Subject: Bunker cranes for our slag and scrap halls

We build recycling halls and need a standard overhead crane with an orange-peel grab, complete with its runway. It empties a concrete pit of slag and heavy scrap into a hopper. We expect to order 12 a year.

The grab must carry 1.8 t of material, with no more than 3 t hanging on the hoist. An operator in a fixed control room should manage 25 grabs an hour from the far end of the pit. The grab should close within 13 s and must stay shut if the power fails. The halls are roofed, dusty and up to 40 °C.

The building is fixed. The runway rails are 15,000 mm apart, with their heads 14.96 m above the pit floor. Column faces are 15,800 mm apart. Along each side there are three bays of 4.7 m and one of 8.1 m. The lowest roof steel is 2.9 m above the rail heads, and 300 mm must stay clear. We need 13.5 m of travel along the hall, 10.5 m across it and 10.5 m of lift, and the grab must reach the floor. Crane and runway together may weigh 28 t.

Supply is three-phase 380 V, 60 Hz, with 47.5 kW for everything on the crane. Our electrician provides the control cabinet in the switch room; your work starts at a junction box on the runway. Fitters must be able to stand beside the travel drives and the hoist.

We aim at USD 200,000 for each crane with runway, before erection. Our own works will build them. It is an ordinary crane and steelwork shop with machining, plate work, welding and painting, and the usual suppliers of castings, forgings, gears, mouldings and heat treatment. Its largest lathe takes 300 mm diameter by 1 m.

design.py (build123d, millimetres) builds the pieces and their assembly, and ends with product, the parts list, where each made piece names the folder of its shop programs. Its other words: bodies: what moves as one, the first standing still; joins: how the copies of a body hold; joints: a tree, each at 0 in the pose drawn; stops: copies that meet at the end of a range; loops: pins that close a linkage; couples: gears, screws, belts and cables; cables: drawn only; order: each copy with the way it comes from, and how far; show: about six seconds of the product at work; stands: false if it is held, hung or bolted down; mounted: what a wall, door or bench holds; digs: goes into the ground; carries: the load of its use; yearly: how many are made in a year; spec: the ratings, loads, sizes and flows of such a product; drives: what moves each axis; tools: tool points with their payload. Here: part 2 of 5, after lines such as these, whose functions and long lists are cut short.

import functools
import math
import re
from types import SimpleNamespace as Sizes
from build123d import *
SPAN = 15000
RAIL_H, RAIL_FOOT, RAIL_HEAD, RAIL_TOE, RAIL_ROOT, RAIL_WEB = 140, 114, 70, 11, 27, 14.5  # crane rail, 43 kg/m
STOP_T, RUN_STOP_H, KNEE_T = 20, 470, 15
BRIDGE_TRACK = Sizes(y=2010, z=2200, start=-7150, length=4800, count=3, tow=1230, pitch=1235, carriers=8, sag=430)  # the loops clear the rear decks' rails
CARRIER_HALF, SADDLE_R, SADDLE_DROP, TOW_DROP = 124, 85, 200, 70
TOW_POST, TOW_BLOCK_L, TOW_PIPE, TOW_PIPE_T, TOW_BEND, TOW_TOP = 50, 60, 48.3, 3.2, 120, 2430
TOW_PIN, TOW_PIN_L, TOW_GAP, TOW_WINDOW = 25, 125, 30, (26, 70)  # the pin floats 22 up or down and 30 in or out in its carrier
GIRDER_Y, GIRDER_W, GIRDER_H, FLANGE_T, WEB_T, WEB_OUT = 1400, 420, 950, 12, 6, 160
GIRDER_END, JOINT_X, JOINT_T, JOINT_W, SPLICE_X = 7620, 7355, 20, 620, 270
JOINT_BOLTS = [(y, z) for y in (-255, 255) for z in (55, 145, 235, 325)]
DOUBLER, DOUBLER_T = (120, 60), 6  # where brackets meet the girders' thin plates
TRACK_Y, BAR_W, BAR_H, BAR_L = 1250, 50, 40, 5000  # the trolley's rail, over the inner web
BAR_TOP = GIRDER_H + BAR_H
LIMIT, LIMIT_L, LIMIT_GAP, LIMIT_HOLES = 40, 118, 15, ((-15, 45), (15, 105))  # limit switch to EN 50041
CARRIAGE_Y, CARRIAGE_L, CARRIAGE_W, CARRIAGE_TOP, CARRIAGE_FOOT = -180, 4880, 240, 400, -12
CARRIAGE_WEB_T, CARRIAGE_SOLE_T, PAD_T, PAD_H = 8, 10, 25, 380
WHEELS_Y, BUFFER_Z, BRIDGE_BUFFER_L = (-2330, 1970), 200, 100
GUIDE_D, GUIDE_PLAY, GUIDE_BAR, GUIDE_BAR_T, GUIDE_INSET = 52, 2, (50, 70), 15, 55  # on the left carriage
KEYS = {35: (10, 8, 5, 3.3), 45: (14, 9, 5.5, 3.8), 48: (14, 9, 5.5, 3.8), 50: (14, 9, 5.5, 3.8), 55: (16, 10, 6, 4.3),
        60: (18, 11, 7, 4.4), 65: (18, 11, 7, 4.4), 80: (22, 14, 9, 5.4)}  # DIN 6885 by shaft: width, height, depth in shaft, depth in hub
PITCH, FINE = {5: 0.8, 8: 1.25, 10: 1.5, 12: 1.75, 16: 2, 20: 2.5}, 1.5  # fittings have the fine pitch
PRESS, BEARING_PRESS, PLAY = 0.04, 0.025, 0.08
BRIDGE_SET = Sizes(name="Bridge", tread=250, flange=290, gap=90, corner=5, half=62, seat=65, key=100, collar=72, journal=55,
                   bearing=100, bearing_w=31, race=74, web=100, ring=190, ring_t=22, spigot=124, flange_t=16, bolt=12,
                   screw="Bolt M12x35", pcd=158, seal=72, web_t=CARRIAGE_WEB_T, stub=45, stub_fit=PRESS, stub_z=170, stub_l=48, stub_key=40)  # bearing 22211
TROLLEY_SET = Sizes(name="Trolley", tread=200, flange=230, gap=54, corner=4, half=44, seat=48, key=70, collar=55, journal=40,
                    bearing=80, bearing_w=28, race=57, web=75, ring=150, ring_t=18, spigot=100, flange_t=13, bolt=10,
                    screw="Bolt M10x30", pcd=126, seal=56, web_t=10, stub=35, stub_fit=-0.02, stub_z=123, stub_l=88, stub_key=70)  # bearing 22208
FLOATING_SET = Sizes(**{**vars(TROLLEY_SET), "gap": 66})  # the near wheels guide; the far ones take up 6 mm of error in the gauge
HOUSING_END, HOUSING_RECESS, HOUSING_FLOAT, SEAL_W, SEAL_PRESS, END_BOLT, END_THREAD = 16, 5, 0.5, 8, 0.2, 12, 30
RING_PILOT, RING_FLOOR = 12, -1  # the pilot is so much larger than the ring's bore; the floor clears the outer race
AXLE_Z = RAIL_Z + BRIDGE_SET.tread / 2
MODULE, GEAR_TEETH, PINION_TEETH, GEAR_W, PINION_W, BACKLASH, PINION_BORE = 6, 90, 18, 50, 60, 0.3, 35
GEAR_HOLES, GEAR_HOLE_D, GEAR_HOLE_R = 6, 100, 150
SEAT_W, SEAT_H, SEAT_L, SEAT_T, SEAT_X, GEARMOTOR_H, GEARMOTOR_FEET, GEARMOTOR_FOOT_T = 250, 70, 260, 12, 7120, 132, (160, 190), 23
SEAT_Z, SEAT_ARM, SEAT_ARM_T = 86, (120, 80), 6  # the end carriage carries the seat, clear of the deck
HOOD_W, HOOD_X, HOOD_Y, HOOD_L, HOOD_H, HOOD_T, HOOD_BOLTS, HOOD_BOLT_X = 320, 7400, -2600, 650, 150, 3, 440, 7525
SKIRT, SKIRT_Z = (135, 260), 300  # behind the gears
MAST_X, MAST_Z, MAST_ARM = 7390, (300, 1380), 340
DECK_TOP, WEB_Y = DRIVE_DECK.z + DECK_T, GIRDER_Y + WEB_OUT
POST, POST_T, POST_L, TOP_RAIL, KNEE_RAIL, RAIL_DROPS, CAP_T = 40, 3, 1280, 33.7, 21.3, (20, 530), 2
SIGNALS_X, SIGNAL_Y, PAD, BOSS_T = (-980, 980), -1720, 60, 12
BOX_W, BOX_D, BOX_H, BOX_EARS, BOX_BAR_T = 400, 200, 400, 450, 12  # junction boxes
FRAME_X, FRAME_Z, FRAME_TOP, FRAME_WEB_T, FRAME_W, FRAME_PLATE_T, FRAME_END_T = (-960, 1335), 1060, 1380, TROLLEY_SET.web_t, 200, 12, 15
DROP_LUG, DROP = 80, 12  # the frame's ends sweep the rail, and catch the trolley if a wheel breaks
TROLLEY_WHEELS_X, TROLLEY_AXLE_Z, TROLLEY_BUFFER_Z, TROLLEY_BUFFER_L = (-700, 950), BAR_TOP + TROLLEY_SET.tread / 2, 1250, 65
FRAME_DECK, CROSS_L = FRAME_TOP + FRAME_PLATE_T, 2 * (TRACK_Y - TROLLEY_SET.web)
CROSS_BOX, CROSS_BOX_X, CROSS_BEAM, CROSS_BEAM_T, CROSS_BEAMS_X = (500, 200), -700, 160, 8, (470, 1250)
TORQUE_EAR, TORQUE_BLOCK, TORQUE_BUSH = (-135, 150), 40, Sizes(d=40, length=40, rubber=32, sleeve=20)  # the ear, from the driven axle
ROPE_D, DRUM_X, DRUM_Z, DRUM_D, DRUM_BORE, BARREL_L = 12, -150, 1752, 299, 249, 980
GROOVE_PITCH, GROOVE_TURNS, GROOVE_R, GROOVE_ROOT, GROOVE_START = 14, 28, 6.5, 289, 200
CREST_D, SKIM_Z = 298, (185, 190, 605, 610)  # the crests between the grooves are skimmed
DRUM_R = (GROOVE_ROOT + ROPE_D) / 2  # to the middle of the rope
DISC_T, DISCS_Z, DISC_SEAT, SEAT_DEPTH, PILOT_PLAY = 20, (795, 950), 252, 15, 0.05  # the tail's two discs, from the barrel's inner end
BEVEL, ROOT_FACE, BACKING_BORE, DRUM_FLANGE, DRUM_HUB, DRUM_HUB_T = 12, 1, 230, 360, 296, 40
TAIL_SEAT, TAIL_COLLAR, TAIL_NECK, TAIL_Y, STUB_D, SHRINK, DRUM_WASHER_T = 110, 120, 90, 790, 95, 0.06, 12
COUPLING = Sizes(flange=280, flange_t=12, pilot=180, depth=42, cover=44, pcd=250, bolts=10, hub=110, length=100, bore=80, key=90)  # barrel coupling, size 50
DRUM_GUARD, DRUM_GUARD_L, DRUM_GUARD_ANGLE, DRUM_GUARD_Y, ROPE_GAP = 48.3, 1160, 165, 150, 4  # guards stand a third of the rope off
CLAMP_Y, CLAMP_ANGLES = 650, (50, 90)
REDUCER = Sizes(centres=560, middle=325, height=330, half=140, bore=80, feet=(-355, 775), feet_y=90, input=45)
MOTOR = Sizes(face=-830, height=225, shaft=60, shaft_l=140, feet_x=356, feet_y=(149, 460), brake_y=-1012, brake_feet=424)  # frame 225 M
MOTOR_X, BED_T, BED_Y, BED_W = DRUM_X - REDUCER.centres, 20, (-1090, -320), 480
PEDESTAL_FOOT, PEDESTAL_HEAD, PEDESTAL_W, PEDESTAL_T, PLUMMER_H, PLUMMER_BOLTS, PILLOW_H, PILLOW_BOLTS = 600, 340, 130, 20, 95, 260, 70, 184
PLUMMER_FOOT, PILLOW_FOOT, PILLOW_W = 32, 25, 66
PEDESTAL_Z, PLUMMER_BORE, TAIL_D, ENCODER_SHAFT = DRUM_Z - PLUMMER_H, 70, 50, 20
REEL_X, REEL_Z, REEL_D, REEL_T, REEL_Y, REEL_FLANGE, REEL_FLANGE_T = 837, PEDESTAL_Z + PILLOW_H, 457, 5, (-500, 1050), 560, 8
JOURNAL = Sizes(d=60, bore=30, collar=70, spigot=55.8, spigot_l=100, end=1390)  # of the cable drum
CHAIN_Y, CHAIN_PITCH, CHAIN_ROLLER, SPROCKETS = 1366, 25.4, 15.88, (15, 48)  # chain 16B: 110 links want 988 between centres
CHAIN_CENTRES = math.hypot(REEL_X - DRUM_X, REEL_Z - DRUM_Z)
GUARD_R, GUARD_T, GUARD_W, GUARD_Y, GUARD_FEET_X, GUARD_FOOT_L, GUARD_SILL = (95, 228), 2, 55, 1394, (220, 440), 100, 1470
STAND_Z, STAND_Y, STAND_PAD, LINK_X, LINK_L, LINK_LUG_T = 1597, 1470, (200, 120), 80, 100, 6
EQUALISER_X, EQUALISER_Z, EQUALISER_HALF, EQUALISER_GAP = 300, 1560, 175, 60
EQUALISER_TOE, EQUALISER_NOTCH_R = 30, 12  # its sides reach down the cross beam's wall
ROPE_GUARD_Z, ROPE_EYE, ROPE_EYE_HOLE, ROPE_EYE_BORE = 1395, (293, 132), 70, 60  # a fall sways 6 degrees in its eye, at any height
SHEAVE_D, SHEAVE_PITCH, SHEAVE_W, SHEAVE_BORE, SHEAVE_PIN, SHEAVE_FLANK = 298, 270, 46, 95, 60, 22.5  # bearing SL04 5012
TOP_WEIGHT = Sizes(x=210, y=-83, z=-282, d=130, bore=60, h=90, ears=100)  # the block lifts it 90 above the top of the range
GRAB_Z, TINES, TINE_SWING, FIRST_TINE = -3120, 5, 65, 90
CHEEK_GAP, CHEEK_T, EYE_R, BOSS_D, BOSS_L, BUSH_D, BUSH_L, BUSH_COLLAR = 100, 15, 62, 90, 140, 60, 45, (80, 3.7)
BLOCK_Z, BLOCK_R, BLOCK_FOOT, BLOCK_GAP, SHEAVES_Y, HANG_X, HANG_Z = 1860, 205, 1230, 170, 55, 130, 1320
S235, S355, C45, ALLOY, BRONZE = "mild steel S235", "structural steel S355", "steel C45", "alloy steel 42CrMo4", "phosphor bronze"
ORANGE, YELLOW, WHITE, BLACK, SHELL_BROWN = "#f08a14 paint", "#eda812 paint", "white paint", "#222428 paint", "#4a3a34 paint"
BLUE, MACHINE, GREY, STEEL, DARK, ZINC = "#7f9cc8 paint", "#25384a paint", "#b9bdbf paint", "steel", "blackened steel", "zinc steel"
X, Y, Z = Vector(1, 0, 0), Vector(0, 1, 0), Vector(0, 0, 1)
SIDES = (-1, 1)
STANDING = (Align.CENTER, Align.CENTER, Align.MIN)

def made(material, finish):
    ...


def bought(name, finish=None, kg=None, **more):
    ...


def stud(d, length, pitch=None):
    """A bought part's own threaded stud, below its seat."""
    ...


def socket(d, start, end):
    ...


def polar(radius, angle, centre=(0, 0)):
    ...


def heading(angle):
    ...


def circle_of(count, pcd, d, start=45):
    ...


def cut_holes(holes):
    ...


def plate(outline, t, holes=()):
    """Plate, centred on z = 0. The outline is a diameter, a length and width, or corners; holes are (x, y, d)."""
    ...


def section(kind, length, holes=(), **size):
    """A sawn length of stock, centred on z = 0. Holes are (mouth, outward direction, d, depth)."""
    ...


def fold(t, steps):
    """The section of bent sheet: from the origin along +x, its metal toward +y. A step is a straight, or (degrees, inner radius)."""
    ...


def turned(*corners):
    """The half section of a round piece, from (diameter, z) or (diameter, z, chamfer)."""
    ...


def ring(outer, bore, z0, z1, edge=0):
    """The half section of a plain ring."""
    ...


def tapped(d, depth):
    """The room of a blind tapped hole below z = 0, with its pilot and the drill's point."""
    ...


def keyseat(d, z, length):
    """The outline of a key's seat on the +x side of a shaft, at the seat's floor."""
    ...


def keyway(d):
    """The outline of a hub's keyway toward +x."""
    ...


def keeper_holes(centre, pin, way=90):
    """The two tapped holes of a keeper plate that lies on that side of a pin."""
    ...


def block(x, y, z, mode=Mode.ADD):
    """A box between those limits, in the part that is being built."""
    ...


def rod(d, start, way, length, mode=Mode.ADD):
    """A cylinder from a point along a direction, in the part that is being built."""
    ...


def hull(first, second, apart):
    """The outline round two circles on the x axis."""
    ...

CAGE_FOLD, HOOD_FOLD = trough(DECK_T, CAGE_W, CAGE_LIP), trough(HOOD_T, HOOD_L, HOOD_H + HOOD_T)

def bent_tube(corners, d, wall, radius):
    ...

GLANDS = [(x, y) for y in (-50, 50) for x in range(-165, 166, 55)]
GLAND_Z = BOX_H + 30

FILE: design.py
@bought("junction box 400 x 400 x 200 IP65 with terminals, earth bar, glands and emergency stop", GREY, 14, material="steel")
def make_junction_box():
    with BuildPart() as part:
        Box(BOX_W, BOX_D, BOX_H, align=STANDING)
        fillet(part.edges().filter_by(Axis.Z), 8)
        block((-BOX_EARS / 2 - 15, BOX_EARS / 2 + 15), (-25, 25), (0, 5))
        block((15 - BOX_W / 2, BOX_W / 2 - 15), (-BOX_D / 2 - 6, 0), (15, BOX_H - 15))  # door
        rod(40, (120, -BOX_D / 2, 300), -Y, 36)  # emergency stop
        for x, y in GLANDS:
            rod(42, (x, y, BOX_H), Z, GLAND_Z - BOX_H)
        for side in SIDES:
            rod(9, (side * BOX_EARS / 2, 0, 0), Z, 5, Mode.SUBTRACT)
    return part.part


@bought("inductive limit switch 40 x 40 x 118 to EN 50041, 40 mm range, 24 V", "black plastic", 0.23)
def make_limit_switch():
    """z = 0 is its back; it senses toward -y."""
    with BuildPart() as part:
        block((-LIMIT / 2, LIMIT / 2), (0, LIMIT_L), (0, LIMIT))
        for x, y in LIMIT_HOLES:
            rod(5.3, (x, y, 0), Z, LIMIT, Mode.SUBTRACT)
    return part.part


@bought("laser distance sensor, 30 m, 24 V, on a stud M12", "black plastic", 0.8, threads=stud(12, 12))
def make_distance_sensor():
    """It measures to the hall's far wall, along -y, and corrects the bridge's encoder for wheel slip"""
    with BuildPart() as part:
        rod(12, (0, 0, 0), -Z, 12)
        Box(64, 100, 80, align=STANDING)
        rod(40, (0, -50, 40), -Y, 8)
    return part.part


# ---------------------------------------------------------------- end carriages
CARRIAGE_WEB_H = CARRIAGE_TOP - FLANGE_T - CARRIAGE_FOOT
CARRIAGE_MID = CARRIAGE_FOOT + CARRIAGE_WEB_H / 2
GUIDE_X, GUIDE_STUD = RAIL_HEAD / 2 + GUIDE_PLAY + GUIDE_D / 2, GUIDE_BAR_T + CARRIAGE_SOLE_T


@made(S355, ORANGE)
def make_carriage_web():
    return plate((CARRIAGE_L, CARRIAGE_WEB_H), CARRIAGE_WEB_T, [(y - CARRIAGE_Y, AXLE_Z - CARRIAGE_MID, BRIDGE_SET.spigot + RING_PILOT + 0.4) for y in WHEELS_Y])


@made(S355, ORANGE)
def make_carriage_top():
    return plate((CARRIAGE_L, CARRIAGE_W), FLANGE_T)


@made(S355, ORANGE)
def make_carriage_sole():
    with BuildPart() as part:
        with BuildSketch(Plane.XY.offset(-CARRIAGE_SOLE_T / 2)):
            Rectangle(CARRIAGE_L, CARRIAGE_W)
            with Locations(*[(y - CARRIAGE_Y, 0) for y in WHEELS_Y]):
                RectangleRounded(BRIDGE_SET.flange + 60, 2 * BRIDGE_SET.half + 26, 20, mode=Mode.SUBTRACT)
            cut_holes([(end * (CARRIAGE_L / 2 - GUIDE_INSET), side * GUIDE_X, 20) for end in SIDES for side in SIDES])  # tapped through the guide bars
        extrude(amount=CARRIAGE_SOLE_T)
    return part.part


@made(S355, ORANGE)
def make_carriage_diaphragm():
    return plate((2 * (BRIDGE_SET.web - CARRIAGE_WEB_T), CARRIAGE_WEB_H), CARRIAGE_WEB_T, [(0, 0, 40)])


@made(S355, ORANGE)
def make_carriage_end():
    foot = CARRIAGE_FOOT - CARRIAGE_SOLE_T
    half = CARRIAGE_W / 2
    return plate([(-half, foot), (half, foot), (half, CARRIAGE_TOP), (-half, CARRIAGE_TOP)], STOP_T, [(0, BUFFER_Z, 16)])


@made(S355, ORANGE)
def make_joint_pad():
    return plate((JOINT_W, PAD_H), PAD_T, [(y, z - PAD_H / 2, 20) for y, z in JOINT_BOLTS])


@made(S355, ORANGE)
def make_guide_bar():
    """One for each roller, beside the rail's head."""
    return plate(GUIDE_BAR, GUIDE_BAR_T, [(0, 0, 20)])


@bought("guide roller 52 x 24 on stud M20 x 1.5, sealed", STEEL, 0.45, threads=stud(20, GUIDE_STUD, FINE))
def make_guide_roller():
    with BuildPart() as part:
        revolve(turned((0, -GUIDE_STUD), (20, -GUIDE_STUD), (20, 0), (36, 0), (36, 11), (GUIDE_D, 11, 1), (GUIDE_D, 35, 1), (0, 35)), Axis.Z)
    return part.part


def buffer(d, length, thread, stud_l):
    with BuildPart() as part:
        revolve(turned((0, -stud_l), (thread, -stud_l), (thread, 0), (d, 0), (d, 6), (0.92 * d, 6), (0.85 * d, length, d / 10), (0, length)), Axis.Z)
    return part.part


@bought("rubber crane buffer 125 x 100 with stud M16", "black rubber", 1.8, threads=stud(16, 19))
def make_bridge_buffer():
    return buffer(125, BRIDGE_BUFFER_L, 16, 19)


@bought("rubber crane buffer 80 x 65 with stud M12", "black rubber", 0.6, threads=stud(12, 14))
def make_trolley_buffer():
    return buffer(80, TROLLEY_BUFFER_L, 12, 14)


# ---------------------------------------------------------------- wheel sets; z runs along the axle, inboard
FLANGE_SLOPE, RACE_SHOULDER = 10, 12


def wheel(s):
    flare = (s.flange - s.tread) / 2 * math.tan(math.radians(FLANGE_SLOPE))
    with BuildPart() as part:
        revolve(ring(s.flange, s.seat, -s.half, s.half, 1), Axis.Z)
        with BuildSketch(Plane.XZ) as groove:
            Polygon((s.tread / 2, -s.gap / 2), (s.flange / 2, -s.gap / 2 - flare), (s.flange / 2, s.gap / 2 + flare), (s.tread / 2, s.gap / 2), align=None)
            fillet(groove.vertices().group_by(Axis.X)[0], s.corner)
        revolve(axis=Axis.Z, mode=Mode.SUBTRACT)
        extrude(keyway(s.seat), s.half, both=True, mode=Mode.SUBTRACT)
    return part.part


def axle(s, driven):
    journal, seat, end = s.journal + BEARING_PRESS, s.seat + PRESS, s.web + s.bearing_w + 1
    tip = s.stub_z + s.stub_l
    inboard = [(journal, s.stub_z, 1), (s.stub + s.stub_fit, s.stub_z), (s.stub + s.stub_fit, tip, 1), (0, tip)] if driven else [(journal, end, 1), (0, end)]
    with BuildPart() as part:
        revolve(turned((0, -end), (journal, -end, 1), (journal, -s.web), (s.collar, -s.web), (s.collar, -s.half), (seat, -s.half),
                       (seat, s.half - 2, 1), (journal, s.half - 2), *inboard), Axis.Z)
        extrude(keyseat(s.seat, 0, s.key), s.seat, mode=Mode.SUBTRACT)
        if driven:
            extrude(keyseat(s.stub, s.stub_z + s.stub_l / 2, s.stub_key), s.stub, mode=Mode.SUBTRACT)
            with Locations((0, 0, tip)):
                add(tapped(END_BOLT, END_THREAD), mode=Mode.SUBTRACT)
    return part.part


def spacer(outer, bore, length):
    with BuildPart() as part:
        revolve(ring(outer, bore, 0, length, 0.5), Axis.Z)
    return part.part


def ring_section(s, stock=0):
    """The corners of a bearing ring, with this stock on its face, bore and floor."""
    pilot, lip, bore, face, floor = s.spigot + RING_PILOT, s.bearing - RACE_SHOULDER, s.spigot - 2 * stock, s.ring_t + stock, RING_FLOOR + stock
    return [(lip, -s.web_t), (pilot, -s.web_t), (pilot, 0), (s.ring, 0), (s.ring, face), (bore, face), (bore, floor), (lip, floor)]


def bearing_ring(s):
    """Piloted in the web, whose face is z = 0. After welding, the rings of a carriage or frame are faced and bored in line, in one setting."""
    with BuildPart() as part:
        revolve(turned(*ring_section(s)), Axis.Z)
        chamfer(part.faces().sort_by(Axis.Z)[-1].inner_wires()[0].edges(), 1)
        with Locations((0, 0, s.ring_t)), PolarLocations(s.pcd / 2, 4, 45):
            Hole(s.bolt / 2, s.ring_t)
    return part.part


def housing(s, sealed):
    """z = 0 is the web's outer face, where the bearing begins."""
    flange, floor, end, shoulder = s.ring_t + s.flange_t, s.bearing_w + HOUSING_RECESS, s.bearing_w + HOUSING_END, s.bearing - RACE_SHOULDER
    middle = [(s.seal, end, 1), (s.seal, end - SEAL_W), (s.journal + 2, end - SEAL_W), (s.journal + 2, floor)] if sealed else [(0, end), (0, floor)]
    with BuildPart() as part:
        revolve(turned((s.bearing, 1, 1), (s.spigot - 0.1, 1, 1), (s.spigot - 0.1, s.ring_t), (s.ring, s.ring_t), (s.ring, flange, 1),
                       (s.bearing + 10, flange), (s.bearing + 10, end, 1), *middle, (shoulder, floor), (shoulder, s.bearing_w + HOUSING_FLOAT),
                       (s.bearing, s.bearing_w + HOUSING_FLOAT)), Axis.Z)
        with PolarLocations(s.pcd / 2, 4, 45):
            Hole(s.bolt / 2 + 0.5, end)
    return part.part


def race(outer, bore, width):
    with BuildPart() as part:
        revolve(ring(outer, bore, 0, width, 0.5), Axis.Z)
    return part.part


def spherical_race(s, outer):
    """One ring of a spherical roller bearing, with the rollers on the inner ring."""
    d, track = (s.bearing, s.race + 0.2) if outer else (s.journal, s.race)
    with BuildPart() as part:
        revolve(turned((d, 0, 1), (track, 0), (track + 12, s.bearing_w / 2), (track, s.bearing_w), (d, s.bearing_w, 1)), Axis.Z)
    return part.part


def key(d, length):
    with BuildPart() as part:
        with BuildSketch():
            SlotOverall(length, KEYS[d][0])
        extrude(amount=KEYS[d][1])
    return part.part


@made(ALLOY, DARK)
def make_bridge_wheel():
    return wheel(BRIDGE_SET)


@made(C45, STEEL)
def make_bridge_idle_axle():
    return axle(BRIDGE_SET, False)


@made(C45, STEEL)
def make_bridge_drive_axle():
    return axle(BRIDGE_SET, True)


@made(S355, STEEL)
def make_bridge_spacer():
    return spacer(BRIDGE_SET.collar, BRIDGE_SET.journal + 0.2, BRIDGE_SET.web - BRIDGE_SET.half)


@made(S355, ORANGE)
def make_bridge_bearing_ring():
    return bearing_ring(BRIDGE_SET)


@made(S355, ORANGE)
def make_bridge_blind_housing():
    return housing(BRIDGE_SET, False)


@made(S355, ORANGE)
def make_bridge_open_housing():
    return housing(BRIDGE_SET, True)


@bought("sealed spherical roller bearing 22211-2RS, 55 x 100 x 31", STEEL, 0.4)
def make_bridge_inner_race():
    return spherical_race(BRIDGE_SET, False)


@bought("sealed spherical roller bearing 22211-2RS, 55 x 100 x 31", STEEL, 0.6)
def make_bridge_outer_race():
    return spherical_race(BRIDGE_SET, True)


@bought("radial lip seal 55 x 72 x 8 NBR", "black rubber", 0.03, material="rubber NBR")
def make_bridge_lip_seal():
    return race(BRIDGE_SET.seal + SEAL_PRESS, BRIDGE_SET.journal, SEAL_W)


@bought("parallel key DIN 6885 A 18 x 11 x 100", STEEL, 0.15)
def make_bridge_wheel_key():
    return key(BRIDGE_SET.seat, BRIDGE_SET.key)


@bought("parallel key DIN 6885 A 14 x 9 x 40", STEEL, 0.04)
def make_bridge_drive_key():
    return key(BRIDGE_SET.stub, BRIDGE_SET.stub_key)


@made(ALLOY, DARK)
def make_trolley_wheel():
    return wheel(TROLLEY_SET)


@made(ALLOY, DARK)
def make_floating_wheel():
    return wheel(FLOATING_SET)


@made(C45, STEEL)
def make_trolley_idle_axle():
    return axle(TROLLEY_SET, False)


@made(C45, STEEL)
def make_trolley_drive_axle():
    return axle(TROLLEY_SET, True)


@made(S355, STEEL)
def make_trolley_spacer():
    return spacer(TROLLEY_SET.collar, TROLLEY_SET.journal + 0.2, TROLLEY_SET.web - TROLLEY_SET.half)


@made(S355, ORANGE)
def make_trolley_bearing_ring():
    return bearing_ring(TROLLEY_SET)


@made(S355, ORANGE)
def make_trolley_blind_housing():
    return housing(TROLLEY_SET, False)


@made(S355, ORANGE)
def make_trolley_open_housing():
    return housing(TROLLEY_SET, True)


@bought("sealed spherical roller bearing 22208-2RS, 40 x 80 x 28", STEEL, 0.22)
def make_trolley_inner_race():
    return spherical_race(TROLLEY_SET, False)


@bought("sealed spherical roller bearing 22208-2RS, 40 x 80 x 28", STEEL, 0.35)
def make_trolley_outer_race():
    return spherical_race(TROLLEY_SET, True)


@bought("radial lip seal 40 x 56 x 8 NBR", "black rubber", 0.03, material="rubber NBR")
def make_trolley_lip_seal():
    return race(TROLLEY_SET.seal + SEAL_PRESS, TROLLEY_SET.journal, SEAL_W)


@bought("parallel key DIN 6885 A 14 x 9 x 70", STEEL, 0.07)
def make_trolley_wheel_key():
    return key(TROLLEY_SET.seat, TROLLEY_SET.key)


@bought("parallel key DIN 6885 A 10 x 8 x 70", STEEL, 0.04)
def make_trolley_drive_key():
    return key(TROLLEY_SET.stub, TROLLEY_SET.stub_key)


@bought("grease nipple DIN 71412 M10", ZINC, 0.009, threads=stud(10, 7))
def make_grease_nipple():
    with BuildPart() as part:
        revolve(turned((0, -7), (10, -7), (10, 0), (12, 0), (12, 3), (4.5, 4), (6.5, 8), (4, 10), (0, 10)), Axis.Z)
    return part.part


# ---------------------------------------------------------------- bridge drive
def tooth_flank(teeth):
    """(radius, degrees from the tooth's middle) from root to tip: the trochoid that the hob leaves, then the involute."""
    pitch, depth, pressure = MODULE * teeth / 2, 1.25 * MODULE, math.radians(20)
    base, half = pitch * math.cos(pressure), (math.pi * MODULE / 2 - BACKLASH) / 2
    nose = 0.2 * MODULE  # the radius on the hob's tips
    sunk = depth - nose
    corner, root = half + sunk * math.tan(pressure) + nose / math.cos(pressure), []
    for roll in (sunk / math.tan(pressure) * k / 5 for k in range(6)):
        touch = Vector(roll, pitch - sunk) + Vector(roll, -sunk).normalized() * nose
        root.append((touch.length, (corner + roll) / pitch - math.atan2(touch.X, touch.Y)))
    involute = lambda r: half / pitch + math.tan(pressure) - pressure - math.tan(math.acos(base / r)) + math.acos(base / r)
    radii = [root[-1][0] + (pitch + MODULE - root[-1][0]) * k / 4 for k in range(1, 5)]
    return [(r, math.degrees(a)) for r, a in root + [(r, involute(r)) for r in radii]]


def spur_gear(teeth, width, bore, holes=()):
    flank, step = tooth_flank(teeth), 360 / teeth
    with BuildPart() as part:
        with BuildSketch(Plane.XY.offset(-width / 2)):
            with BuildLine():
                for middle in (k * step for k in range(teeth)):
                    for side in SIDES:
                        Spline(*[polar(r, middle + side * a) for r, a in flank])
                    ThreePointArc(*[polar(flank[-1][0], middle + side * flank[-1][1]) for side in (-1, 0, 1)])
                    ThreePointArc(*[polar(flank[0][0], middle + a) for a in (flank[0][1], step / 2, step - flank[0][1])])
            make_face()
            cut_holes([(0, 0, bore), *holes])
        extrude(amount=width, dir=Z)
        for side in SIDES:
            revolve(turned((0, side * width / 2), (bore + 2, side * width / 2), (0, side * (width - bore - 2) / 2)), Axis.Z, mode=Mode.SUBTRACT)
        extrude(keyway(bore), width, both=True, mode=Mode.SUBTRACT)
    return part.part


GEAR_WINDOWS = circle_of(GEAR_HOLES, 2 * GEAR_HOLE_R, GEAR_HOLE_D, 30)
GEAR_CENTRES = MODULE * (GEAR_TEETH + PINION_TEETH) / 2
SEAT_TOP = SEAT_Z + SEAT_H
PINION_Z = SEAT_TOP + GEARMOTOR_H
MESH_ANGLE = math.degrees(math.asin((PINION_Z - AXLE_Z) / GEAR_CENTRES))
PINION_Y = polar(GEAR_CENTRES, MESH_ANGLE, (WHEELS_Y[0], 0))[0]
GEAR_X = SPAN / 2 - BRIDGE_SET.stub_z - GEAR_W / 2
SHOULDER_X = GEAR_X - PINION_W / 2


@made(C45, DARK)
def make_wheel_gear():
    return spur_gear(GEAR_TEETH, GEAR_W, BRIDGE_SET.stub, GEAR_WINDOWS)


@made(ALLOY, DARK)
def make_pinion():
    return spur_gear(PINION_TEETH, PINION_W, PINION_BORE)


@made(S355, ZINC)
def make_gear_washer():
    return plate(70, 8, [(0, 0, END_BOLT + 1)])


@made(S355, ZINC)
def make_end_washer():
    return plate(50, 6, [(0, 0, 13)])


@made(S235, ORANGE)
def make_drive_seat():
    feet = [((x * GEARMOTOR_FEET[1] / 2, 0, z * GEARMOTOR_FEET[0] / 2), -Y, 12, SEAT_T) for x in SIDES for z in SIDES]
    return section("channel", SEAT_L, feet, w=SEAT_W, h=SEAT_H, wall=SEAT_T)


SEAT_ARM_L, SEAT_ARM_Y = SPAN / 2 - BRIDGE_SET.web - SEAT_X + SEAT_L / 2, PINION_Y + (SEAT_W + SEAT_ARM[0]) / 2


@made(S355, ORANGE)
def make_seat_arm():
    return section("box", SEAT_ARM_L, w=SEAT_ARM[0], h=SEAT_ARM[1], wall=SEAT_ARM_T)


def finned(d, centre, z, length, fins=20):
    """A motor's ribbed frame along z, in the part that is being built."""
    rod(d * 0.88, (*centre, z), Z, length)
    with Locations((*centre, z)):
        with PolarLocations(d * 0.46, fins, 180 / fins):
            Box(d * 0.08, d * 0.025, length, align=STANDING)


BRIDGE_MOTOR = "geared motor 380 V 2.2 kW, ratio 5.5, 318 rpm, with brake and encoder"


@bought(BRIDGE_MOTOR, MACHINE, 46, material="cast iron")
def make_bridge_gearmotor():
    """z = 0 is the shaft's shoulder; the motor lies toward +z, and y is up."""
    feet = SHOULDER_X - SEAT_X
    with BuildPart() as part:
        block((-75, 75), (-GEARMOTOR_H, 95), (40, 260))
        fillet(part.edges().filter_by(Axis.Z).group_by(Axis.Y)[-1], 50)
        block((-SEAT_W / 2 + 10, SEAT_W / 2 - 10), (-GEARMOTOR_H, GEARMOTOR_FOOT_T - GEARMOTOR_H), (feet - 105, feet + 105))
        rod(90, (0, 0, 8), Z, 32)
        rod(200, (0, 0, 260), Z, 16)
        finned(196, (0, 0), 276, 210)
        rod(196, (0, 0, 486), Z, 150)  # cowl over brake and fan
        rod(70, (0, 0, 636), Z, 50)  # encoder
        block((-55, 55), (80, 155), (310, 440))  # terminal box
        rod(45.2, (0, 0, 8), Z, 120, Mode.SUBTRACT)
        for x in SIDES:
            for z in SIDES:
                rod(13.5, (x * GEARMOTOR_FEET[1] / 2, -GEARMOTOR_H, feet + z * GEARMOTOR_FEET[0] / 2), Y, GEARMOTOR_FOOT_T, Mode.SUBTRACT)
    return part.part


def feather(d, z, length):
    """The key that comes in a bought shaft, in the part that is being built."""
    block((0, d / 2 - KEYS[d][2] + KEYS[d][1]), (-KEYS[d][0] / 2, KEYS[d][0] / 2), (z - length / 2, z + length / 2))


@bought(BRIDGE_MOTOR, STEEL, 2, threads=[socket(12, (0, 0, 2 - PINION_W), (0, 0, 30 - PINION_W))])
def make_bridge_motor_shaft():
    with BuildPart() as part:
        rod(45, (0, 0, 0), Z, 127.8)
        rod(PINION_BORE - 0.02, (0, 0, 0), -Z, PINION_W - 2)
        feather(PINION_BORE, -PINION_W / 2, 45)
        rod(12, (0, 0, 2 - PINION_W), Z, 28, Mode.SUBTRACT)
    return part.part


@made(S235, ORANGE)
def make_gear_hood():
    with BuildPart() as part:
        extrude(fold(HOOD_T, HOOD_FOLD), HOOD_W / 2, both=True)
        for y in SIDES:
            for z in SIDES:  # two pairs, so that it serves either end
                rod(9, (HOOD_H - 1, (HOOD_L + y * HOOD_BOLTS) / 2, z * (HOOD_BOLT_X - HOOD_X)), X, 2 * HOOD_T, Mode.SUBTRACT)
    return part.part


@made(S235, ORANGE)
def make_hood_side():
    """It shuts the mesh off from the deck, and is notched for the seat and the gearmotor's boss."""
    pinion, rear, sill, top = PINION_Y - HOOD_Y - 2 * HOOD_T, HOOD_L - 4 * HOOD_T, SEAT_TOP + 5, CARRIAGE_TOP + HOOD_H
    seat, boss = pinion - SEAT_W / 2 - 5, 50
    return plate([(0, DECK_TOP + 120), (100, DECK_TOP), (seat, DECK_TOP), (seat, sill), (pinion - boss, sill), (pinion - boss, PINION_Z + boss),
                  (pinion + boss, PINION_Z + boss), (pinion + boss, sill), (rear, sill), (rear, top), (0, top)], HOOD_T)


@made(S235, ORANGE)
def make_hood_skirt():
    return plate(SKIRT, HOOD_T)


@made(S235, ORANGE)
def make_hood_support():
    holes = [((HOOD_H / 2, HOOD_X + HOOD_W / 2 - HOOD_BOLT_X, z * HOOD_BOLTS / 2), X, 8, 8) for z in SIDES]
    return section("channel", HOOD_L - 50, holes, w=HOOD_H, h=60, wall=8)


@made(S235, ORANGE)
def make_mast():
    return section("box", MAST_Z[1] - MAST_Z[0], w=POST, h=POST, wall=POST_T)


@made(S235, ORANGE)
def make_mast_arm():
    return section("box", MAST_ARM, w=POST, h=POST, wall=POST_T)


# ---------------------------------------------------------------- trolley frame
FRAME_L, FRAME_MID, SOLE_L = FRAME_X[1] - FRAME_X[0], sum(FRAME_X) / 2, TROLLEY_WHEELS_X[1] - TROLLEY_WHEELS_X[0] - 280
BED_Z, BED_L, REDUCER_PAD_T = DRUM_Z - MOTOR.height, BED_Y[1] - BED_Y[0], DRUM_Z - REDUCER.height - FRAME_DECK
BED_RIB_H, PEDESTAL_H = BED_Z - BED_T - FRAME_TOP, PEDESTAL_Z - PEDESTAL_T - FRAME_DECK
MOTOR_FEET = [(side * MOTOR.feet_x / 2, MOTOR.face + y) for side in SIDES for y in MOTOR.feet_y]
BRAKE_FEET = [(side * MOTOR.brake_feet / 2, MOTOR.brake_y) for side in SIDES]
REDUCER_FEET = [(x, side * REDUCER.feet_y) for x in REDUCER.feet for side in SIDES]


@made(S355, ORANGE)
def make_frame_web():
    with BuildPart() as part:
        with BuildSketch(Plane.XY.offset(-FRAME_WEB_T / 2)):
            Polygon((FRAME_X[0], FRAME_Z), (FRAME_X[1], FRAME_Z), (FRAME_X[1], FRAME_TOP), (FRAME_X[0], FRAME_TOP), align=None)
            with Locations(*[(x, TROLLEY_AXLE_Z) for x in TROLLEY_WHEELS_X]):
                Circle(TROLLEY_SET.ring / 2 + 10)
                Circle((TROLLEY_SET.spigot + RING_PILOT + 0.4) / 2, mode=Mode.SUBTRACT)
            cut_holes([(x, FRAME_TOP - CROSS_BEAM / 2, 14) for x in (CROSS_BOX_X, *CROSS_BEAMS_X)])  # vents of the cross members
        extrude(amount=FRAME_WEB_T)
    return part.part


@made(S355, ORANGE)
def make_frame_top():
    return plate((FRAME_L + 2 * FRAME_END_T, FRAME_W), FRAME_PLATE_T)


@made(S355, ORANGE)
def make_frame_sole():
    return plate((SOLE_L, FRAME_W - 30), FRAME_WEB_T)


@made(S355, ORANGE)
def make_frame_end():
    half = [(DROP_LUG / 2, BAR_TOP + DROP), (FRAME_W / 2 - 15, FRAME_Z - FRAME_WEB_T), (FRAME_W / 2 - 15, FRAME_TOP)]
    return plate(half + [(-y, z) for y, z in reversed(half)], FRAME_END_T, [(0, TROLLEY_BUFFER_Z, 12)])


@made(S355, ORANGE)
def make_cross_box():
    return section("box", CROSS_L, w=CROSS_BOX[0], h=CROSS_BOX[1], wall=8)


@made(S355, ORANGE)
def make_cross_beam():
    return section("box", CROSS_L, w=CROSS_BEAM, h=CROSS_BEAM, wall=CROSS_BEAM_T)


@made(S355, ORANGE)
def make_torque_block():
    return section("rect", TORQUE_BLOCK, [((0, 0, TORQUE_BLOCK / 2), Z, 12, TORQUE_BLOCK)], w=30, h=40)


@made(S355, ORANGE)
def make_reducer_pad():
    x0, x1 = REDUCER.feet[0] - 35, REDUCER.feet[1] + 35
    return plate([(x0, -120), (x1, -120), (x1, 120), (x0, 120)], REDUCER_PAD_T, [(x, y, 20) for x, y in REDUCER_FEET])


@made(S355, ORANGE)
def make_motor_bed():
    return plate((BED_W, BED_L), BED_T, [(x, y - sum(BED_Y) / 2, 16) for x, y in MOTOR_FEET + BRAKE_FEET])


@made(S355, ORANGE)
def make_bed_rib():
    return plate((BED_L, BED_RIB_H), KNEE_T)


@made(S355, ORANGE)
def make_pedestal_side():
    half = [(PEDESTAL_FOOT / 2, 0), (PEDESTAL_FOOT / 2, 20), (PEDESTAL_HEAD / 2 - 10, PEDESTAL_H)]
    return plate(half + [(-x, z) for x, z in reversed(half)], FRAME_WEB_T)


@made(S355, ORANGE)
def make_pedestal_top():
    return plate((PEDESTAL_HEAD, PEDESTAL_W), PEDESTAL_T, [(side * apart / 2, 0, d) for side in SIDES for apart, d in ((PLUMMER_BOLTS, 20), (PILLOW_BOLTS, 16))])


@made(S355, ORANGE)
def make_stand_knee():
    root, edge, far = TRACK_Y + TROLLEY_SET.web, TRACK_Y + FRAME_W / 2 + 10, STAND_Y + STAND_PAD[1] / 2
    return plate([(root, 1220), (root + 60, 1220), (far, 1500), (far, STAND_Z), (STAND_Y - STAND_PAD[1] / 2, STAND_Z), (edge + 50, 1450),
                  (edge, FRAME_TOP - 10), (root, FRAME_TOP - 10)], FRAME_WEB_T)


@made(S355, ORANGE)
def make_stand_pad():
    return plate(STAND_PAD, FRAME_WEB_T, [(LINK_X, 0, 8)])


@made(S355, ORANGE)
def make_equaliser_side():
    """Notched over the cross beam, and welded to its top and to its wall."""
    nose, wall = EQUALISER_X - EQUALISER_GAP / 2 - CHEEK_T - 15, CROSS_BEAMS_X[0] - CROSS_BEAM / 2
    heel, toe = wall + CROSS_BEAM - 2 * CROSS_BEAM_T, FRAME_TOP - CROSS_BEAM + 2 * CROSS_BEAM_T
    with BuildPart() as part:
        with BuildSketch(Plane.XY.offset(-CHEEK_T / 2)) as outline:
            Polygon((nose, FRAME_TOP), (wall - EQUALISER_TOE, toe), (wall, toe), (wall, FRAME_TOP), (heel, FRAME_TOP), (heel, FRAME_TOP + 30),
                    (EQUALISER_X + 70, EQUALISER_Z + 100), (nose, EQUALISER_Z + 100), align=None)
            fillet(outline.vertices().sort_by_distance((wall, FRAME_TOP, 0))[0], EQUALISER_NOTCH_R)
        extrude(amount=CHEEK_T, dir=Z)
    return part.part


@made(S355, ORANGE)
def make_equaliser_cheek():
    return plate((2 * EQUALISER_HALF, 180), CHEEK_T, [(0, 0, SHEAVE_PIN), *keeper_holes((0, 0), SHEAVE_PIN)])


FALL_TOP, FALL_FOOT = Vector(EQUALISER_X, SHEAVE_PITCH / 2, EQUALISER_Z), Vector(SHEAVE_PITCH / 2, SHEAVES_Y, GRAB_Z + BLOCK_Z)
FALL_EXIT = FALL_TOP + (FALL_FOOT - FALL_TOP) * ((EQUALISER_Z - ROPE_GUARD_Z) / (FALL_TOP - FALL_FOOT).Z)


@made(S355, ORANGE)
def make_rope_guard():
    """Under the equaliser: its eyes keep slack falls in the plane of the groove."""
    return plate((100, 2 * EQUALISER_HALF), DOUBLER_T, [(0, side * ROPE_EYE[1], ROPE_EYE_HOLE) for side in SIDES])


@bought("rope guide bush for a 70 mm hole, 60 bore, rounded, PA6", "black plastic", 0.02, material="PA6")
def make_rope_eye():
    hole, collar = ROPE_EYE_HOLE + 0.1, ROPE_EYE_HOLE + 8
    with BuildPart() as part:
        revolve(turned((ROPE_EYE_BORE, -10), (hole, -10, 0.5), (hole, 0), (collar, 0), (collar, 4), (ROPE_EYE_BORE, 4)), Axis.Z)
        fillet(part.edges().filter_by(GeomType.CIRCLE).group_by(SortBy.RADIUS)[0], 4)
    return part.part


TOW_ARM_Y = BRIDGE_TRACK.y + CARRIER_HALF + TOW_GAP + TOW_POST / 2
TOW_EYE_Z = BRIDGE_TRACK.z - TOW_DROP
TOW_PATH = ((TRACK_Y, FRAME_DECK), (TRACK_Y, TOW_TOP), (TOW_ARM_Y, TOW_TOP), (TOW_ARM_Y, TOW_EYE_Z + TOW_BLOCK_L / 2))


@made(S235, ORANGE)
def make_tow_arm():
    return bent_tube(TOW_PATH, TOW_PIPE, TOW_PIPE_T, TOW_BEND)


TROLLEY_MOTOR = "hollow-shaft gearmotor 380 V 0.55 kW, ratio 37, 47 rpm, with brake and encoder"

HOLLOW_L = TROLLEY_SET.stub_l + 2
EAR_Z = TROLLEY_SET.web + TORQUE_BLOCK + TORQUE_BUSH.length / 2 - TROLLEY_SET.stub_z


def trolley_gearmotor(hand):
    """z = 0 is the axle's shoulder; the motor lies toward +z, above the axle."""
    ear = (hand * TORQUE_EAR[0], TORQUE_EAR[1])
    with BuildPart() as part:
        extrude(hull(72, 82, 135).rotate(Axis.Z, 90).translate((0, 0, 1)), HOLLOW_L - 2, dir=Z)
        block((ear[0], 0), (ear[1] - 22, ear[1] + 22), (1, 2 * EAR_Z))
        rod(TORQUE_BUSH.d + 20, (*ear, EAR_Z - TORQUE_BUSH.rubber / 2), Z, TORQUE_BUSH.rubber)
        finned(150, (0, 135), HOLLOW_L - 1, 190, 16)
        rod(150, (0, 135, HOLLOW_L + 189), Z, 130)  # cowl over brake and fan
        rod(60, (0, 135, HOLLOW_L + 319), Z, 45)  # encoder
        block((hand * 60, hand * 125), (90, 180), (130, 240))  # terminal box
        rod(55.2, (0, 0, 0), Z, HOLLOW_L, Mode.SUBTRACT)
        rod(TORQUE_BUSH.d, (*ear, -HOLLOW_L), Z, 2 * HOLLOW_L, Mode.SUBTRACT)
    return part.part


@bought(TROLLEY_MOTOR, MACHINE, 24, material="cast iron")
def make_near_gearmotor():
    return trolley_gearmotor(-1)


@bought(TROLLEY_MOTOR, MACHINE, 24, material="cast iron")
def make_far_gearmotor():
    return trolley_gearmotor(1)


@bought(TROLLEY_MOTOR, STEEL, 1)
def make_hollow_shaft():
    with BuildPart() as part:
        revolve(ring(55, TROLLEY_SET.stub, 0, HOLLOW_L, 0.5), Axis.Z)
        extrude(keyway(TROLLEY_SET.stub), HOLLOW_L, mode=Mode.SUBTRACT)
    return part.part


@bought("rubber-metal torque arm bush 12 x 40 x 40", "black rubber", 0.12, material="rubber NR")
def make_torque_bush():
    """The bolt clamps its inner sleeve only; the rubber lets the gearmotor follow its axle."""
    b = TORQUE_BUSH
    with BuildPart() as part:
        revolve(ring(b.d + PRESS, b.sleeve, -b.rubber / 2, b.rubber / 2), Axis.Z)
        revolve(ring(b.sleeve, 12.2, -b.length / 2, b.length / 2), Axis.Z)
    return part.part


# ---------------------------------------------------------------- hoist; z runs along the shafts
HUB_Y = BARREL_L + DRUM_HUB_T  # the face that the coupling is bolted to
SKIM = list(zip((DRUM_D, CREST_D, CREST_D, DRUM_D), SKIM_Z))
STUB_Y = HUB_Y - COUPLING.depth + COUPLING.length
NEAR_SHOULDER, FAR_SHOULDER = TRACK_Y - REDUCER.half - STUB_Y, TRACK_Y - PEDESTAL_W / 2 - TAIL_Y
TAIL_COLLAR_Z = (DISCS_Z[0] + DISC_T - TAIL_Y, DISCS_Z[1] - TAIL_Y)
ROOT_D, PILOT_D = DISC_SEAT + 2 * ROOT_FACE, DISC_SEAT - PILOT_PLAY
DRUM_KEY_L, DRUM_KEY_Z = 200, NEAR_SHOULDER + REDUCER.half
ENCODER_Y, SWITCH_Z = STAND_Y - STAND_PAD[1] / 2, FRAME_TOP - CROSS_BEAM - BOSS_T


def barrel_section(hand):
    """The right-hand barrel's outer end is bored for the tail's discs; the other ends are bevelled for butt seams."""
    outer = ([(DRUM_D, BARREL_L), (DISC_SEAT, BARREL_L), (DISC_SEAT, DISCS_Z[0]), (DRUM_BORE, DISCS_Z[0])] if hand > 0 else
             [(DRUM_D, BARREL_L - BEVEL), (ROOT_D, BARREL_L), (DISC_SEAT, BARREL_L), (DISC_SEAT, BARREL_L - SEAT_DEPTH), (DRUM_BORE, BARREL_L - SEAT_DEPTH)])
    return [(DRUM_BORE, SEAT_DEPTH), (DISC_SEAT, SEAT_DEPTH), (DISC_SEAT, 0), (ROOT_D, 0), (DRUM_D, BEVEL), *SKIM, *outer]


def barrel(hand):
    """Half of the rope drum, from its middle outward. The lathe takes no more, so two halves are butt welded through their whole wall,
    on a backing ring, and the seam is tested by ultrasound"""
    with BuildLine(mode=Mode.PRIVATE) as path:
        Helix(GROOVE_PITCH, GROOVE_PITCH / 4, DRUM_D / 2, center=(0, 0, GROOVE_START), lefthand=hand < 0)
    with BuildSketch(Plane.XZ, mode=Mode.PRIVATE) as groove:
        with Locations((GROOVE_ROOT / 2 + GROOVE_R, GROOVE_START)):
            Circle(GROOVE_R)
    quarter = sweep(groove.sketch, path.line, is_frenet=True)
    with BuildPart() as part:
        revolve(turned(*barrel_section(hand)), Axis.Z)
        with Locations(*[Location((0, 0, GROOVE_PITCH * k / 4), (0, 0, 90 * hand * k)) for k in range(4 * GROOVE_TURNS)]):
            add(quarter, mode=Mode.SUBTRACT)
        for angle in CLAMP_ANGLES:
            rod(12, heading(hand * angle) * (DRUM_BORE / 2 - 5) + Z * CLAMP_Y, heading(hand * angle), 40, Mode.SUBTRACT)
    return part.part


@made(S355, BLACK)
def make_right_hand_barrel():
    return barrel(1)


@made(S355, BLACK)
def make_left_hand_barrel():
    return barrel(-1)


@made(S355, BLACK)
def make_drum_middle():
    """It centres the barrels and backs their seam."""
    with BuildPart() as part:
        revolve(ring(PILOT_D, BACKING_BORE, -SEAT_DEPTH, SEAT_DEPTH, 0.5), Axis.Z)
    return part.part


@made(S355, BLACK)
def make_drum_hub():
    """z = 0 is the root of its butt seam; the spigot centres it in the barrel and backs the seam."""
    with BuildPart() as part:
        revolve(turned((COUPLING.pilot, -SEAT_DEPTH, 1), (PILOT_D, -SEAT_DEPTH, 0.5), (PILOT_D, 0), (ROOT_D, 0), (DRUM_HUB, BEVEL), (DRUM_HUB, DRUM_HUB_T, 1),
                       (COUPLING.pilot, DRUM_HUB_T, 1)), Axis.Z)
        with Locations((0, 0, DRUM_HUB_T)), PolarLocations(COUPLING.pcd / 2, COUPLING.bolts):
            add(tapped(12, 24), mode=Mode.SUBTRACT)
    return part.part


DISC_VENTS = circle_of(2, 190, 16, 90)


@made(S355, BLACK)
def make_drum_disc():
    """Two carry the tail stub; each is welded to it and to the barrel, from the barrel's open end."""
    with BuildPart() as part:
        revolve(ring(PILOT_D, TAIL_SEAT + PILOT_PLAY, 0, DISC_T, 0.5), Axis.Z)
        for x, y, d in DISC_VENTS:
            rod(d, (x, y, 0), Z, DISC_T, Mode.SUBTRACT)
    return part.part


@made(S355, BLACK)
def make_drum_flange():
    """It only keeps the rope on the barrel."""
    return plate(DRUM_FLANGE, DISC_T, [(0, 0, DRUM_D + 0.4)])


BARREL_COUPLING = "barrel coupling size 50 for rope drums, 8.4 kN m, 19 kN radial, 1 degree, greased, bore 80"


@bought(BARREL_COUPLING, DARK, 11, material="steel")
def make_coupling_housing():
    """z = 0 lies on the drum's hub. It is the drum's near bearing, and lets it tilt and slide against the reducer."""
    c = COUPLING
    with BuildPart() as part:
        revolve(turned((c.hub + 0.2, -c.depth), (c.pilot - PILOT_PLAY, -c.depth, 1), (c.pilot - PILOT_PLAY, 0), (c.flange, 0), (c.flange, c.flange_t, 1),
                       (c.pilot, c.flange_t), (c.pilot, c.cover, 2), (c.hub + 0.2, c.cover), (c.hub + 0.2, 20), (150.2, 20), (150.2, -20), (c.hub + 0.2, -20)), Axis.Z)
        with PolarLocations(c.pcd / 2, c.bolts):
            Hole(6.75, c.flange_t)
    return part.part


@bought(BARREL_COUPLING, STEEL, 6)
def make_coupling_hub():
    c = COUPLING
    with BuildPart() as part:
        revolve(ring(c.hub, c.bore, -c.depth, c.length - c.depth, 1), Axis.Z)
        revolve(ring(150, c.hub - 10, -19.9, 19.9), Axis.Z)  # the barrel rollers
        extrude(keyway(c.bore), c.length, both=True, mode=Mode.SUBTRACT)
    return part.part


@made(C45, STEEL)
def make_drive_stub():
    """The reducer's plug-in shaft; z = 0 is the shoulder that the coupling's hub is shrunk against."""
    seat, tip, hub, foot = REDUCER.bore - 0.02, NEAR_SHOULDER + 2 * REDUCER.half - 0.5, COUPLING.bore + SHRINK, 2 - COUPLING.length
    with BuildPart() as part:
        revolve(turned((0, foot), (hub, foot, 1), (hub, 0), (STUB_D, 0, 1), (STUB_D, NEAR_SHOULDER, 1), (seat, NEAR_SHOULDER, 0.8), (seat, tip, 1), (0, tip)), Axis.Z)
        extrude(keyseat(COUPLING.bore, foot / 2, COUPLING.key), COUPLING.bore, mode=Mode.SUBTRACT)
        extrude(keyseat(REDUCER.bore, DRUM_KEY_Z, DRUM_KEY_L), REDUCER.bore, mode=Mode.SUBTRACT)
        with Locations((0, 0, tip)):
            add(tapped(16, 32), mode=Mode.SUBTRACT)
    return part.part


@made(S355, STEEL)
def make_tail_stub():
    seat, hub, tip, (inner, outer) = FAR_SHOULDER + PEDESTAL_W + 5, GUARD_Y - 4 - TAIL_Y, ENCODER_Y + 40 - TAIL_Y, TAIL_COLLAR_Z
    with BuildPart() as part:
        revolve(turned((0, 0), (TAIL_SEAT, 0, 1), (TAIL_SEAT, inner), (TAIL_COLLAR, inner), (TAIL_COLLAR, outer), (TAIL_SEAT, outer), (TAIL_SEAT, outer + 2 * DISC_T),
                       (TAIL_NECK, FAR_SHOULDER), (PLUMMER_BORE, FAR_SHOULDER), (PLUMMER_BORE, seat, 1), (TAIL_D, seat),
                       (TAIL_D, hub, 1), (ENCODER_SHAFT, hub), (ENCODER_SHAFT, tip, 1), (0, tip)), Axis.Z)
    return part.part


@bought("parallel key DIN 6885 A 22 x 14 x 90", STEEL, 0.21)
def make_coupling_key():
    return key(COUPLING.bore, COUPLING.key)


@bought("parallel key DIN 6885 A 22 x 14 x 200", STEEL, 0.47)
def make_drum_key():
    return key(REDUCER.bore, DRUM_KEY_L)


@made(S355, ZINC)
def make_drum_washer():
    return plate(100, DRUM_WASHER_T, [(0, 0, 17)])


@bought("drum rope clamp for 12 mm rope", ZINC, 0.25)
def make_rope_clamp():
    """Its heel stands on the barrel, and its groove squeezes the rope, which runs along x."""
    with BuildPart() as part:
        block((-18, 18), (-16, 42), (0, 20))
        block((-18, 18), (-8, 42), (0, 3), Mode.SUBTRACT)
        block((-18, 18), (17.5, 30.5), (0, ROPE_D - 1), Mode.SUBTRACT)
        Hole(6.5, 20)
    return part.part


DRUM_GUARD_AT = polar(DRUM_R + (ROPE_D + DRUM_GUARD) / 2 + ROPE_GAP, DRUM_GUARD_ANGLE, (DRUM_X, DRUM_Z))


@made(S235, BLACK)
def make_drum_guard():
    """It keeps slack turns in their grooves."""
    return section("tube", DRUM_GUARD_L, d=DRUM_GUARD, wall=4)


@made(S235, BLACK)
def make_drum_guard_cap():
    return plate(DRUM_GUARD, CAP_T)


@made(S355, ORANGE)
def make_drum_guard_arm():
    root, (x, z) = CROSS_BOX_X + CROSS_BOX[0] / 2, DRUM_GUARD_AT
    with BuildPart() as part:
        with BuildSketch(Plane.XY.offset(-FRAME_WEB_T / 2)):
            Polygon((root, FRAME_TOP - 160), (root + 20, FRAME_TOP - 160), (root + 60, FRAME_TOP + 20), (x, z - 60), (x, z), (x - 50, z), (root, FRAME_TOP + 20), align=None)
            cut_holes([(x, z, DRUM_GUARD + 0.4)])
        extrude(amount=FRAME_WEB_T, dir=Z)
    return part.part


HOIST_REDUCER = "two-stage helical reducer, ratio 18, 4.5 kN m, hollow output"
REDUCER_GEARS = (262.9, 62, 189.9, 45)  # output wheel, its pinion, first wheel, input pinion


@bought(HOIST_REDUCER, MACHINE, 215, material="cast iron")
def make_reducer():
    r, wall = REDUCER, REDUCER.half - 20
    with BuildPart() as part:
        extrude(hull(295, 160, r.centres), wall, both=True)
        block((-295, r.centres + 160), (-r.height, 0), (-wall, wall))
        block((-320, r.centres + 185), (-16, 16), (-r.half + 4, r.half - 4))  # the flanges of the split
        block((r.feet[0] - 35, r.feet[1] + 35), (-r.height, 35 - r.height), (-wall, wall))
        for x, d in ((0, 210), (r.middle, 140), (r.centres, 130)):
            rod(d, (x, 0, 1 - r.half), Z, 2 * r.half - 2)
            block((x - 8, x + 8), (35 - r.height, 0), (-r.half + 6, r.half - 6))
        rod(36, (150, 240, 0), Y, 50)  # breather
        for x, d in ((0, 550), (r.middle, 400), (r.centres, 110)):
            rod(d, (x, 0, -100), Z, 200, Mode.SUBTRACT)
        rod(110.2, (0, 0, -r.half), Z, 2 * r.half, Mode.SUBTRACT)
        rod(60.2, (r.middle, 0, -125), Z, 250, Mode.SUBTRACT)
        rod(55.2, (r.centres, 0, -125), Z, 2 * r.half, Mode.SUBTRACT)
        for x, z in REDUCER_FEET:
            rod(22, (x, -r.height, z), Y, 35, Mode.SUBTRACT)
    return part.part


@bought(HOIST_REDUCER, STEEL, 85)
def make_reducer_output():
    with BuildPart() as part:
        revolve(ring(110, REDUCER.bore, -REDUCER.half, REDUCER.half, 1), Axis.Z)
        revolve(ring(2 * REDUCER_GEARS[0], 100, 0, 90), Axis.Z)
        extrude(keyway(REDUCER.bore), REDUCER.half, both=True, mode=Mode.SUBTRACT)
    return part.part


@bought(HOIST_REDUCER, STEEL, 42)
def make_reducer_layshaft():
    with BuildPart() as part:
        rod(60, (0, 0, -124.8), Z, 249.6)
        rod(2 * REDUCER_GEARS[1], (0, 0, 0), Z, 90)
        rod(2 * REDUCER_GEARS[2], (0, 0, -80), Z, 60)
    return part.part


@bought(HOIST_REDUCER, STEEL, 8)
def make_reducer_input():
    with BuildPart() as part:
        rod(55, (0, 0, -124.8), Z, 124.8 + REDUCER.half + 20)
        rod(2 * REDUCER_GEARS[3], (0, 0, -80), Z, 60)
        rod(REDUCER.input, (0, 0, REDUCER.half), Z, 110)
        feather(REDUCER.input, REDUCER.half + 65, 80)
    return part.part


@bought("flexible pin coupling with brake drum 250, bores 45 and 60, keyed", DARK, 26, material="cast iron")
def make_brake_coupling():
    with BuildPart() as part:
        revolve(turned((REDUCER.input, 0), (100, 0), (100, 70), (226, 70), (226, 30), (250, 30), (250, 125), (190, 125), (190, 160), (105, 160),
                       (105, 245), (MOTOR.shaft, 245), (MOTOR.shaft, 105), (REDUCER.input, 105)), Axis.Z)
        extrude(keyway(REDUCER.input), 105, mode=Mode.SUBTRACT)
        extrude(keyway(MOTOR.shaft).translate((0, 0, 105)), MOTOR.shaft_l, mode=Mode.SUBTRACT)
    return part.part


@bought("spring-applied shoe brake 250 with thruster, 380 V 120 W, 400 N m", MACHINE, 42, material="steel")
def make_hoist_brake():
    base = -MOTOR.height
    with BuildPart() as part:
        with BuildSketch():
            Circle(150)
            Circle(125.5, mode=Mode.SUBTRACT)
            Rectangle(400, 160, mode=Mode.INTERSECT)
        extrude(amount=45, both=True)  # shoes
        block((-240, 400), (base, base + 20), (-45, 45))
        for side in SIDES:
            block((side * 145, side * 178), (base, 200), (-25, 25))  # arms
            rod(18, (side * MOTOR.brake_feet / 2, base, 0), Y, 20, Mode.SUBTRACT)
        rod(20, (-195, 175, 0), X, 380)  # tie rod
        block((150, 345), (200, 230), (-15, 15))  # lever
        rod(130, (330, base + 20, 0), Y, 320)  # thruster with the spring
        rod(24, (330, base + 340, 0), Y, 90)
    return part.part


HOIST_MOTOR = "hoist motor 380 V 30 kW, 1170 rpm, IP55, with encoder"


@bought(HOIST_MOTOR, MACHINE, 270, material="cast iron")
def make_hoist_motor():
    with BuildPart() as part:
        revolve(turned((0, 0), (150, 0), (350, 40), (350, 60), (0, 60)), Axis.Z)
        finned(400, (0, 0), 60, 470, 28)
        revolve(turned((0, 530), (400, 530), (400, 690, 30), (90, 690), (90, 760), (0, 760)), Axis.Z)  # fan cowl and encoder
        block((-95, 95), (170, 270), (120, 330))  # terminal box
        for side in SIDES:
            block((side * 110, side * 215), (-MOTOR.height, 25 - MOTOR.height), (MOTOR.feet_y[0] - 40, MOTOR.feet_y[1] + 40))
            block((side * 110, side * 135), (-MOTOR.height, -105), (MOTOR.feet_y[0] - 40, MOTOR.feet_y[1] + 40))
        for x, y in MOTOR_FEET:
            rod(18.5, (x, -MOTOR.height, y - MOTOR.face), Y, 25, Mode.SUBTRACT)
        rod(65.2, (0, 0, 0), Z, 600, Mode.SUBTRACT)
    return part.part


@bought(HOIST_MOTOR, STEEL, 18)
def make_hoist_motor_shaft():
    with BuildPart() as part:
        rod(65, (0, 0, -15), Z, 614.8)
        rod(MOTOR.shaft, (0, 0, 0), -Z, MOTOR.shaft_l)
        feather(MOTOR.shaft, -78, 100)
    return part.part


def pillow(height, apart, outer, width, race_d, foot, slot):
    """The slots in its foot let it be lined up, and the chain be set."""
    with BuildPart() as part:
        rod(outer, (0, 0, -width / 2), Z, width)
        block((-outer / 2, outer / 2), (-height, 0), (-width / 2, width / 2))
        block((-apart / 2 - 28, apart / 2 + 28), (-height, foot - height), (-width / 2 + 6, width / 2 - 6))
        Hole(race_d / 2 + 0.1, width)
        with BuildSketch(Plane.XZ.offset(height)):
            with GridLocations(apart, 0, 2, 1):
                SlotOverall(*slot)
        extrude(amount=-foot, mode=Mode.SUBTRACT)
    return part.part


PLUMMER = "plummer block SN 516 with spherical roller bearing and adapter sleeve clamp, 70 bore"
PILLOW = "pillow block bearing UCP 212 with locking collar clamp, 60 bore"


@bought(PLUMMER, ORANGE, 9, material="cast iron")
def make_plummer_block():
    return pillow(PLUMMER_H, PLUMMER_BOLTS, 180, 120, 96, PLUMMER_FOOT, (28, 22))


@bought(PLUMMER, STEEL, 2.5)
def make_plummer_race():
    return race(96, PLUMMER_BORE, PEDESTAL_W)


@bought(PILLOW, ORANGE, 3.7, material="cast iron")
def make_pillow_block():
    return pillow(PILLOW_H, PILLOW_BOLTS, 136, PILLOW_W, 78, PILLOW_FOOT, (25, 20))


@bought(PILLOW, STEEL, 1.1)
def make_pillow_race():
    return race(78, JOURNAL.d, PILLOW_W)


def instrument(d, length, height, hub):
    """A round unit that rides on its shaft, with a hub at z = 0 and a lug for the torque link, which stands this height below the axis."""
    lug, middle = LINK_L - height, STAND_PAD[1] / 2
    with BuildPart() as part:
        rod(d, (0, 0, 0), Z, length)
        block((0, LINK_X + 12), (lug, lug + LINK_LUG_T), (middle - 12, middle + 12))
        rod(hub + 0.2, (0, 0, 0), Z, 45, Mode.SUBTRACT)
        rod(9, (LINK_X, lug, middle), Y, LINK_LUG_T, Mode.SUBTRACT)
    return part.part


@bought("torque link with two ball joints M8, 100 long", ZINC, 0.09, threads=[*stud(8, 10), socket(8, (0, 0, LINK_L), (0, 0, LINK_L - 14))])
def make_torque_link():
    """It only keeps a unit from turning, and lets it follow its shaft."""
    with BuildPart() as part:
        revolve(turned((0, -10), (8, -10), (8, 0), (20, 0), (20, 26, 4), (8, 26), (8, LINK_L - 30), (20, LINK_L - 30, 4), (20, LINK_L), (8, LINK_L),
                       (8, LINK_L - 14), (0, LINK_L - 14)), Axis.Z)
    return part.part


ROTARY_LIMIT = "geared rotary limit switch with absolute encoder, 24 V, hollow shaft with clamp ring"
SLIP_RING = "slip ring, 4 ways of 40 A and 8 of 10 A, 500 V, with clamp hub"
STAND_TOP = STAND_Z + FRAME_WEB_T


@bought(ROTARY_LIMIT, "#e0c020 plastic", 2.4)
def make_rotary_limit():
    return instrument(110, 125, DRUM_Z - STAND_TOP, 36)


@bought(ROTARY_LIMIT, STEEL, 0.2)
def make_rotary_limit_hub():
    return race(36, ENCODER_SHAFT, 44.8)


@bought(SLIP_RING, GREY, 6)
def make_slip_ring():
    return instrument(125, 135, REEL_Z - STAND_TOP, 80)


@bought(SLIP_RING, STEEL, 1.5)
def make_slip_ring_hub():
    with BuildPart() as part:
        revolve(turned((JOURNAL.d, -55), (80, -55), (80, 44.8), (0, 44.8), (0, -20), (JOURNAL.d, -20)), Axis.Z)
    return part.part


@made(S355, ORANGE)
def make_top_limit_pad():
    return plate((PAD, TOP_WEIGHT.ears + 30), BOSS_T, [(0, side * TOP_WEIGHT.ears / 2, 8) for side in SIDES])


@bought("weight-operated top limit switch 24 V with chain and ring weight", BLACK, 9)
def make_top_limit():
    """It hangs below its pad, toward +z."""
    w = TOP_WEIGHT
    reach, drop = CROSS_BEAMS_X[0] - w.x, SWITCH_Z - w.z
    with BuildPart() as part:
        Box(80, 70, 110, align=STANDING)
        Box(40, w.ears + 24, 5, align=STANDING)
        with GridLocations(0, w.ears, 1, 2):
            Hole(4.5, 5)
        block((0, reach - 35), (-5, 5), (70, 90))
        rod(8, (reach - 45, 0, 80), Z, drop - 80)
        with Locations((reach, 0, drop)):
            Cylinder(w.d / 2, w.h)
            Hole(w.bore / 2, w.h)
    return part.part


# ---------------------------------------------------------------- cable drum and its chain
REEL_L = REEL_Y[1] - REEL_Y[0]
SPROCKET_R = [CHAIN_PITCH / 2 / math.sin(math.pi / teeth) - CHAIN_ROLLER / 2 for teeth in SPROCKETS]
GUARD_LEAN = math.degrees(math.asin((GUARD_R[1] - GUARD_R[0]) / CHAIN_CENTRES))
GUARD_RUN = CHAIN_CENTRES * math.cos(math.radians(GUARD_LEAN))
